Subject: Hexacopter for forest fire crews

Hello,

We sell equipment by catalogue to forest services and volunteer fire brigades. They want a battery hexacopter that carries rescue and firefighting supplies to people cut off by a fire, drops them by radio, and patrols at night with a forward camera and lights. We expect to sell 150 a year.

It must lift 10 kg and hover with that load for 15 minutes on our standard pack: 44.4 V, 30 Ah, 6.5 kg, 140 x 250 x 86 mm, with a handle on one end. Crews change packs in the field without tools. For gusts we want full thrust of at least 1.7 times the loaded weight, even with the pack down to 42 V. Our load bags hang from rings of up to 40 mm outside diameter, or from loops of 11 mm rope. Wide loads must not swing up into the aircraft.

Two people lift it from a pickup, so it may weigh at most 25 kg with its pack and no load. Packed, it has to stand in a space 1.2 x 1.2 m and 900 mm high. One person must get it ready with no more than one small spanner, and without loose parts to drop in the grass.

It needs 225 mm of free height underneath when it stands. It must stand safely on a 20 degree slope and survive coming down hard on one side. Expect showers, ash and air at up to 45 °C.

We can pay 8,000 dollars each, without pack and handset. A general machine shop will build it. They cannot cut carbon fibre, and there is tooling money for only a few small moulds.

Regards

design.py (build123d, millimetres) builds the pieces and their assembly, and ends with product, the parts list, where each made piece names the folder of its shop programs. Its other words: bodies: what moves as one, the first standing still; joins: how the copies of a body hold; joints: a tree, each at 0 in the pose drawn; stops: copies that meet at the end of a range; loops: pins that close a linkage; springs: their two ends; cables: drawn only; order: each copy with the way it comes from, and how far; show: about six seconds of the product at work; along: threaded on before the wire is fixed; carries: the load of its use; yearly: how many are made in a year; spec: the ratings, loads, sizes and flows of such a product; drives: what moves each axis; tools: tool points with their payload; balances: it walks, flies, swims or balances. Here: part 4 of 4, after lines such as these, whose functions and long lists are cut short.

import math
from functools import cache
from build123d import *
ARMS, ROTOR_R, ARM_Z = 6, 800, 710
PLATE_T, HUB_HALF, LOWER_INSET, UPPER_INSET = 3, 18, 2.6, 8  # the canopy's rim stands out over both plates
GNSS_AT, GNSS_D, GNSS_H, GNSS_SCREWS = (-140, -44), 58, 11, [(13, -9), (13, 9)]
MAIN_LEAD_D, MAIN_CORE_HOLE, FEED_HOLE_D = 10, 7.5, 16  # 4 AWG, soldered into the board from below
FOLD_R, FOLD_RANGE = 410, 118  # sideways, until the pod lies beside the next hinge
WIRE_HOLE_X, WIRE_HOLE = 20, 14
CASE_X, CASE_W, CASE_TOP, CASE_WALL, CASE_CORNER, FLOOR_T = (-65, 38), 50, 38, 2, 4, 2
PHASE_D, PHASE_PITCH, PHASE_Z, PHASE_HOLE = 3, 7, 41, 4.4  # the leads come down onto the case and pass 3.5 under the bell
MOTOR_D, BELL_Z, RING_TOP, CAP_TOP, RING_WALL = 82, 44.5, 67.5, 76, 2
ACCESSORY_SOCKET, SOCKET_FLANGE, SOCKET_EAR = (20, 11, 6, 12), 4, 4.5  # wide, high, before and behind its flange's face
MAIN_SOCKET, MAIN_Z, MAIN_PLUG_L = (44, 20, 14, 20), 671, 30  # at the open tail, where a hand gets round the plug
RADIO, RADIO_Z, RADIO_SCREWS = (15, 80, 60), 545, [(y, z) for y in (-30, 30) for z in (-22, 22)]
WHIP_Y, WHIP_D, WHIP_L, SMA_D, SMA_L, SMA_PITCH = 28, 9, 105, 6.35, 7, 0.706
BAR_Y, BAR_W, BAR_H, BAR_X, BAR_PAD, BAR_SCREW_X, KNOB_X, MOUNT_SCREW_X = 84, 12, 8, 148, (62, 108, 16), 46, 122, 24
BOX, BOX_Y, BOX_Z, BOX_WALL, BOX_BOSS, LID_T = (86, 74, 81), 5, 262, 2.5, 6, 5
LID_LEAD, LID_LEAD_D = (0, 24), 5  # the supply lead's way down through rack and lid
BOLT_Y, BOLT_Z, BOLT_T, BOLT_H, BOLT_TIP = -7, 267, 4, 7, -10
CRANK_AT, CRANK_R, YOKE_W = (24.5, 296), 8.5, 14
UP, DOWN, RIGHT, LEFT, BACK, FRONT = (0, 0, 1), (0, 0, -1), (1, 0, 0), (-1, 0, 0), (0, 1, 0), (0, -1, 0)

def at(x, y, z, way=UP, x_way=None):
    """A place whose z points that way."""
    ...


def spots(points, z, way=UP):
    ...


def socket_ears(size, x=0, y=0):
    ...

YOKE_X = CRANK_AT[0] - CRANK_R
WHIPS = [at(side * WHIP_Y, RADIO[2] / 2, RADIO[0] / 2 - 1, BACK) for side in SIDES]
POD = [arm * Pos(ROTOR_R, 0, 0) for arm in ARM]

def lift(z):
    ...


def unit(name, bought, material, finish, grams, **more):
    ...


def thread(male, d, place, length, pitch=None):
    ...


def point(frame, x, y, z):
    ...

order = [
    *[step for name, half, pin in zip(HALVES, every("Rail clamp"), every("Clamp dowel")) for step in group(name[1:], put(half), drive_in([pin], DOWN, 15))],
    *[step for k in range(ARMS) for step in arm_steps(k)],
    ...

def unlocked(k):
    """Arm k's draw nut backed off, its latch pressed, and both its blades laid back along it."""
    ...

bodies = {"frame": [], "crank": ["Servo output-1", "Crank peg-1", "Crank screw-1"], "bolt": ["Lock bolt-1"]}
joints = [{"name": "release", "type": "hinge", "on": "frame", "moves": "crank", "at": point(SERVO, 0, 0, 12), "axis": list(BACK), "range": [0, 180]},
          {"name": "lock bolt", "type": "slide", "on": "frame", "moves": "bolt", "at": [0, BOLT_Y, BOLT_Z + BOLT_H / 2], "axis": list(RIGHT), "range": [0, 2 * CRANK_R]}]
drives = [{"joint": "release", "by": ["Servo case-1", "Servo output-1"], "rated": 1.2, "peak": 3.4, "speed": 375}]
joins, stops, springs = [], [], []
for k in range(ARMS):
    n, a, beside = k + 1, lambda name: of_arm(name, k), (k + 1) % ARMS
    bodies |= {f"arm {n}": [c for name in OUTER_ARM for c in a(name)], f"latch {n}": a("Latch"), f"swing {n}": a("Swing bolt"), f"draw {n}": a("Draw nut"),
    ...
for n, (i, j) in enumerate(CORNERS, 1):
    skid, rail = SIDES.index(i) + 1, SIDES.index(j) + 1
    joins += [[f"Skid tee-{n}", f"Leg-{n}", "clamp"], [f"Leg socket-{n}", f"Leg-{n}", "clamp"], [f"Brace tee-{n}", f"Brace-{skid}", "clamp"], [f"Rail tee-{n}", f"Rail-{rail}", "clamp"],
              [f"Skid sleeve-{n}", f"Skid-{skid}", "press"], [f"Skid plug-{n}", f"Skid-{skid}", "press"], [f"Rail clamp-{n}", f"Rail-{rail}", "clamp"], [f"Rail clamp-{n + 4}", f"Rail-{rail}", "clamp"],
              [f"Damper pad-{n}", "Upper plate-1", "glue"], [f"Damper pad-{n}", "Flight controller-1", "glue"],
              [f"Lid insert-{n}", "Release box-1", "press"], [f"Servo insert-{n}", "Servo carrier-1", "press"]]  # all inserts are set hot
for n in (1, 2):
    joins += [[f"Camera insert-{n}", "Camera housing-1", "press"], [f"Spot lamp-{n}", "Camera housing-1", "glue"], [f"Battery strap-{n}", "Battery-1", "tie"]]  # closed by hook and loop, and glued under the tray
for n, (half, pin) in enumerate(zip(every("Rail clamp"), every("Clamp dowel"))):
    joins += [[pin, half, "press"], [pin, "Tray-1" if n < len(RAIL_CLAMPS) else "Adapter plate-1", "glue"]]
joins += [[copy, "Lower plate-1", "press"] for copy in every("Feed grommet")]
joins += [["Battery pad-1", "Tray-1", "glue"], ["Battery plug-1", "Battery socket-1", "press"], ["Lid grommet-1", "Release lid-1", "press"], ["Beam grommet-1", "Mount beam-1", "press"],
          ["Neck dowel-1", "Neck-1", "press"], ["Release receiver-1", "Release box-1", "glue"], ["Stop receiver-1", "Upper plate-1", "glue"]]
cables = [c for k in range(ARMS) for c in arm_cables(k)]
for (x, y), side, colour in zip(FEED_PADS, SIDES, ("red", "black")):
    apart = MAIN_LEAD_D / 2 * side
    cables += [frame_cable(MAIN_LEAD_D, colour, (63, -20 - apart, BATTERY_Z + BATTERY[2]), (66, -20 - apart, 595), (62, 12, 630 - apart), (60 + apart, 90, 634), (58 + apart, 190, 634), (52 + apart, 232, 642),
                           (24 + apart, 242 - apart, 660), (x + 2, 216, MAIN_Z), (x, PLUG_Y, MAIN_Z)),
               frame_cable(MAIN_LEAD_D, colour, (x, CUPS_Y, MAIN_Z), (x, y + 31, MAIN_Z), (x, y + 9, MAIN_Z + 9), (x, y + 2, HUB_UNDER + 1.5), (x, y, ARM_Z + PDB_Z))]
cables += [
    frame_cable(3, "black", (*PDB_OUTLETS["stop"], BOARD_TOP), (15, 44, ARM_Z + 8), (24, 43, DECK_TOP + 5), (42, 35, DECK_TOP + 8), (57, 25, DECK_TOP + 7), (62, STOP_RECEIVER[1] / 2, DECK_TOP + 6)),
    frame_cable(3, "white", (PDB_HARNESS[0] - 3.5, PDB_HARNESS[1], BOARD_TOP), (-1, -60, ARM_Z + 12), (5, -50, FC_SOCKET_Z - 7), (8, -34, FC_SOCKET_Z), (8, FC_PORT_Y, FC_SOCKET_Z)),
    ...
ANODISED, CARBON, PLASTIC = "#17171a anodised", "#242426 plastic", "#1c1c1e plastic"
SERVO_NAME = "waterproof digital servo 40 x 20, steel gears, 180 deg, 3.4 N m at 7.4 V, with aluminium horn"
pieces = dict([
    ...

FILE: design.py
    *[unit(name, f"rubber sleeve grommet for a {hole} mm hole, {long} long", "rubber EPDM", "black rubber", grams)
      for name, hole, long, grams in (("Floor grommet", WIRE_HOLE, 5, 0.4), ("Feed grommet", FEED_HOLE_D, PLATE_T, 0.4), ("Phase grommet", PHASE_HOLE, CASE_WALL, 0.1),
                                      ("Lid grommet", LID_LEAD_D, LID_T, 0.1), ("Beam grommet", LID_LEAD_D, BAR_H, 0.1))],
    unit("Heat pad", "self-adhesive thermal gap pad, 6 W/mK, 24 x 40 x 1", "silicone", "grey rubber", 3), unit("Damper pad", "self-adhesive gel damper pad 14 x 14 x 5", "rubber", "blue rubber", 1),
    unit("Arm socket", "XT60PW board socket, 60 A", "PA6", "yellow plastic", 4), unit("Arm plug", "XT60 cable plug, 60 A", "PA6", "yellow plastic", 4),
    *[unit(name, bought, "PA6", "black plastic", grams, threads=[thread(False, 3, p, SOCKET_FLANGE) for p in spots(socket_ears(size), 0, DOWN)])
      for name, bought, size, grams in (("Battery socket", "anti-spark panel socket, 2 poles for 4 AWG, 250 A, 500 A peak", MAIN_SOCKET, 55), ("Accessory socket", "panel socket, 2 poles, 12 V 15 A", ACCESSORY_SOCKET, 6))],
    unit("Battery plug", "anti-spark cable plug, 2 poles for 4 AWG, 250 A, 500 A peak", "PA6", "black plastic", 55),
    unit("Battery", "lithium battery pack in a hard case with a handle, 12S 44.4 V 30 Ah, 12 C for seconds, with fuse, protection board and thermistor", "lithium cells in a plastic case", "#202022 plastic", 6500),
    unit("Battery strap", "hook-and-loop battery strap 25 mm", "fabric", "black fabric", 12),
    unit("Flight controller", "flight controller with IMU, barometer and compass, two supply inputs, 12 V 3 W", "aluminium", "#30343a paint", 90),
    unit("Stop receiver", "coded radio stop receiver below 1 GHz, built-in aerial, 12 V, switched output, with pocket transmitter", "ABS", "black plastic", 20),
    unit("Satellite receiver", "GNSS receiver with antenna and compass, 5 V 0.5 W", "ABS", PLASTIC, 40, threads=[thread(False, 3, p, 6) for p in spots(GNSS_SCREWS, 0, DOWN)]),
    unit("Data radio", "control and video radio, air unit with camera port and two SMA sockets, 12 V 8 W", "aluminium", ANODISED, 110,
         threads=[thread(False, 3, p, 6) for p in spots(RADIO_SCREWS, 0, DOWN)] + [thread(True, SMA_D, p * lift(SMA_L - 0.5), SMA_L - 0.5, SMA_PITCH) for p in WHIPS]),
    unit("Radio aerial", "straight whip aerial 2.4 GHz, SMA", "ABS", "black plastic", 8, threads=[thread(False, SMA_D, at(0, 0, 0, DOWN), SMA_L, SMA_PITCH)]),
    unit("Camera", "camera module 19 x 19, 12 V 1 W", "ABS", "black plastic", 9), unit("Spot lamp", "LED spot lamp module 16 mm, 12 V 2 W", "PC", "white plastic", 5),
    unit("Release receiver", "radio receiver 2.4 GHz with SMA socket and servo supply, 12 V in, 7.4 V 3 A out", "ABS", "black plastic", 12, threads=[thread(True, SMA_D, lift(9), 9, SMA_PITCH)]),
    unit("Aerial", "elbow whip aerial 2.4 GHz, SMA", "ABS", "#303030 plastic", 8, threads=[thread(False, SMA_D, at(0, 0, 0, DOWN), SMA_L, SMA_PITCH)]),
    unit("Servo case", SERVO_NAME, "pa6, glass-filled", "black plastic", 62), unit("Servo output", SERVO_NAME, "aluminium", "red paint", 3, threads=[thread(False, 3, Pos(0, -CRANK_R, 16.6), 4)]),
])


def for_all(name, value):
    return {name.format(k + 1): value for k in range(ARMS)}


product = {
    "name": "Fire-rescue hexacopter",
    "yearly": 150,
    "pieces": pieces,
    "bodies": bodies,
    "joins": joins,
    "joints": joints,
    "stops": stops,
    "springs": springs,
    "loops": [{"between": ["bolt", "crank"], "type": "slot", "along": list(UP), "at": [YOKE_X, BOLT_Y, CRANK_AT[1]], "axis": list(BACK)}],
    "drives": drives,
    "tools": [{"on": "Lock bolt-1", "at": [0, BOLT_Y, BOLT_Z + BOLT_H], "payload_kg": 10}],
    "carries": [{"on": ["Lock bolt-1"], "newtons": 100}],
    "balances": True,
    "cables": cables,
    "order": order,
    "show": [
        {"move": {name: value for k in range(ARMS) for name, value in unlocked(k).items()}, "seconds": 0.5},
        {"move": for_all("swing {}", 90), "seconds": 0.2},
        {"move": for_all("fold {}", FOLD_RANGE), "seconds": 1},
        {"move": for_all("fold {}", 0), "seconds": 1},
        {"move": for_all("swing {}", 0), "seconds": 0.2},
        {"move": {name: 0 for k in range(ARMS) for name in unlocked(k)}, "seconds": 0.5},
        {"light": True, "move": for_all("rotor {}", 1080), "seconds": 1.8, "steady": True},
        {"move": {**for_all("rotor {}", 1800), "release": 180}, "seconds": 1.2, "steady": True},
    ],
    "spec": {"grams": 21000, "volts": 44.4, "watts": 3700, "loads": [{"on": "Rotor cap-1", "newtons": 170, "way": list(UP), "at": point(POD[0], 0, 0, CAP_TOP)}]},
}
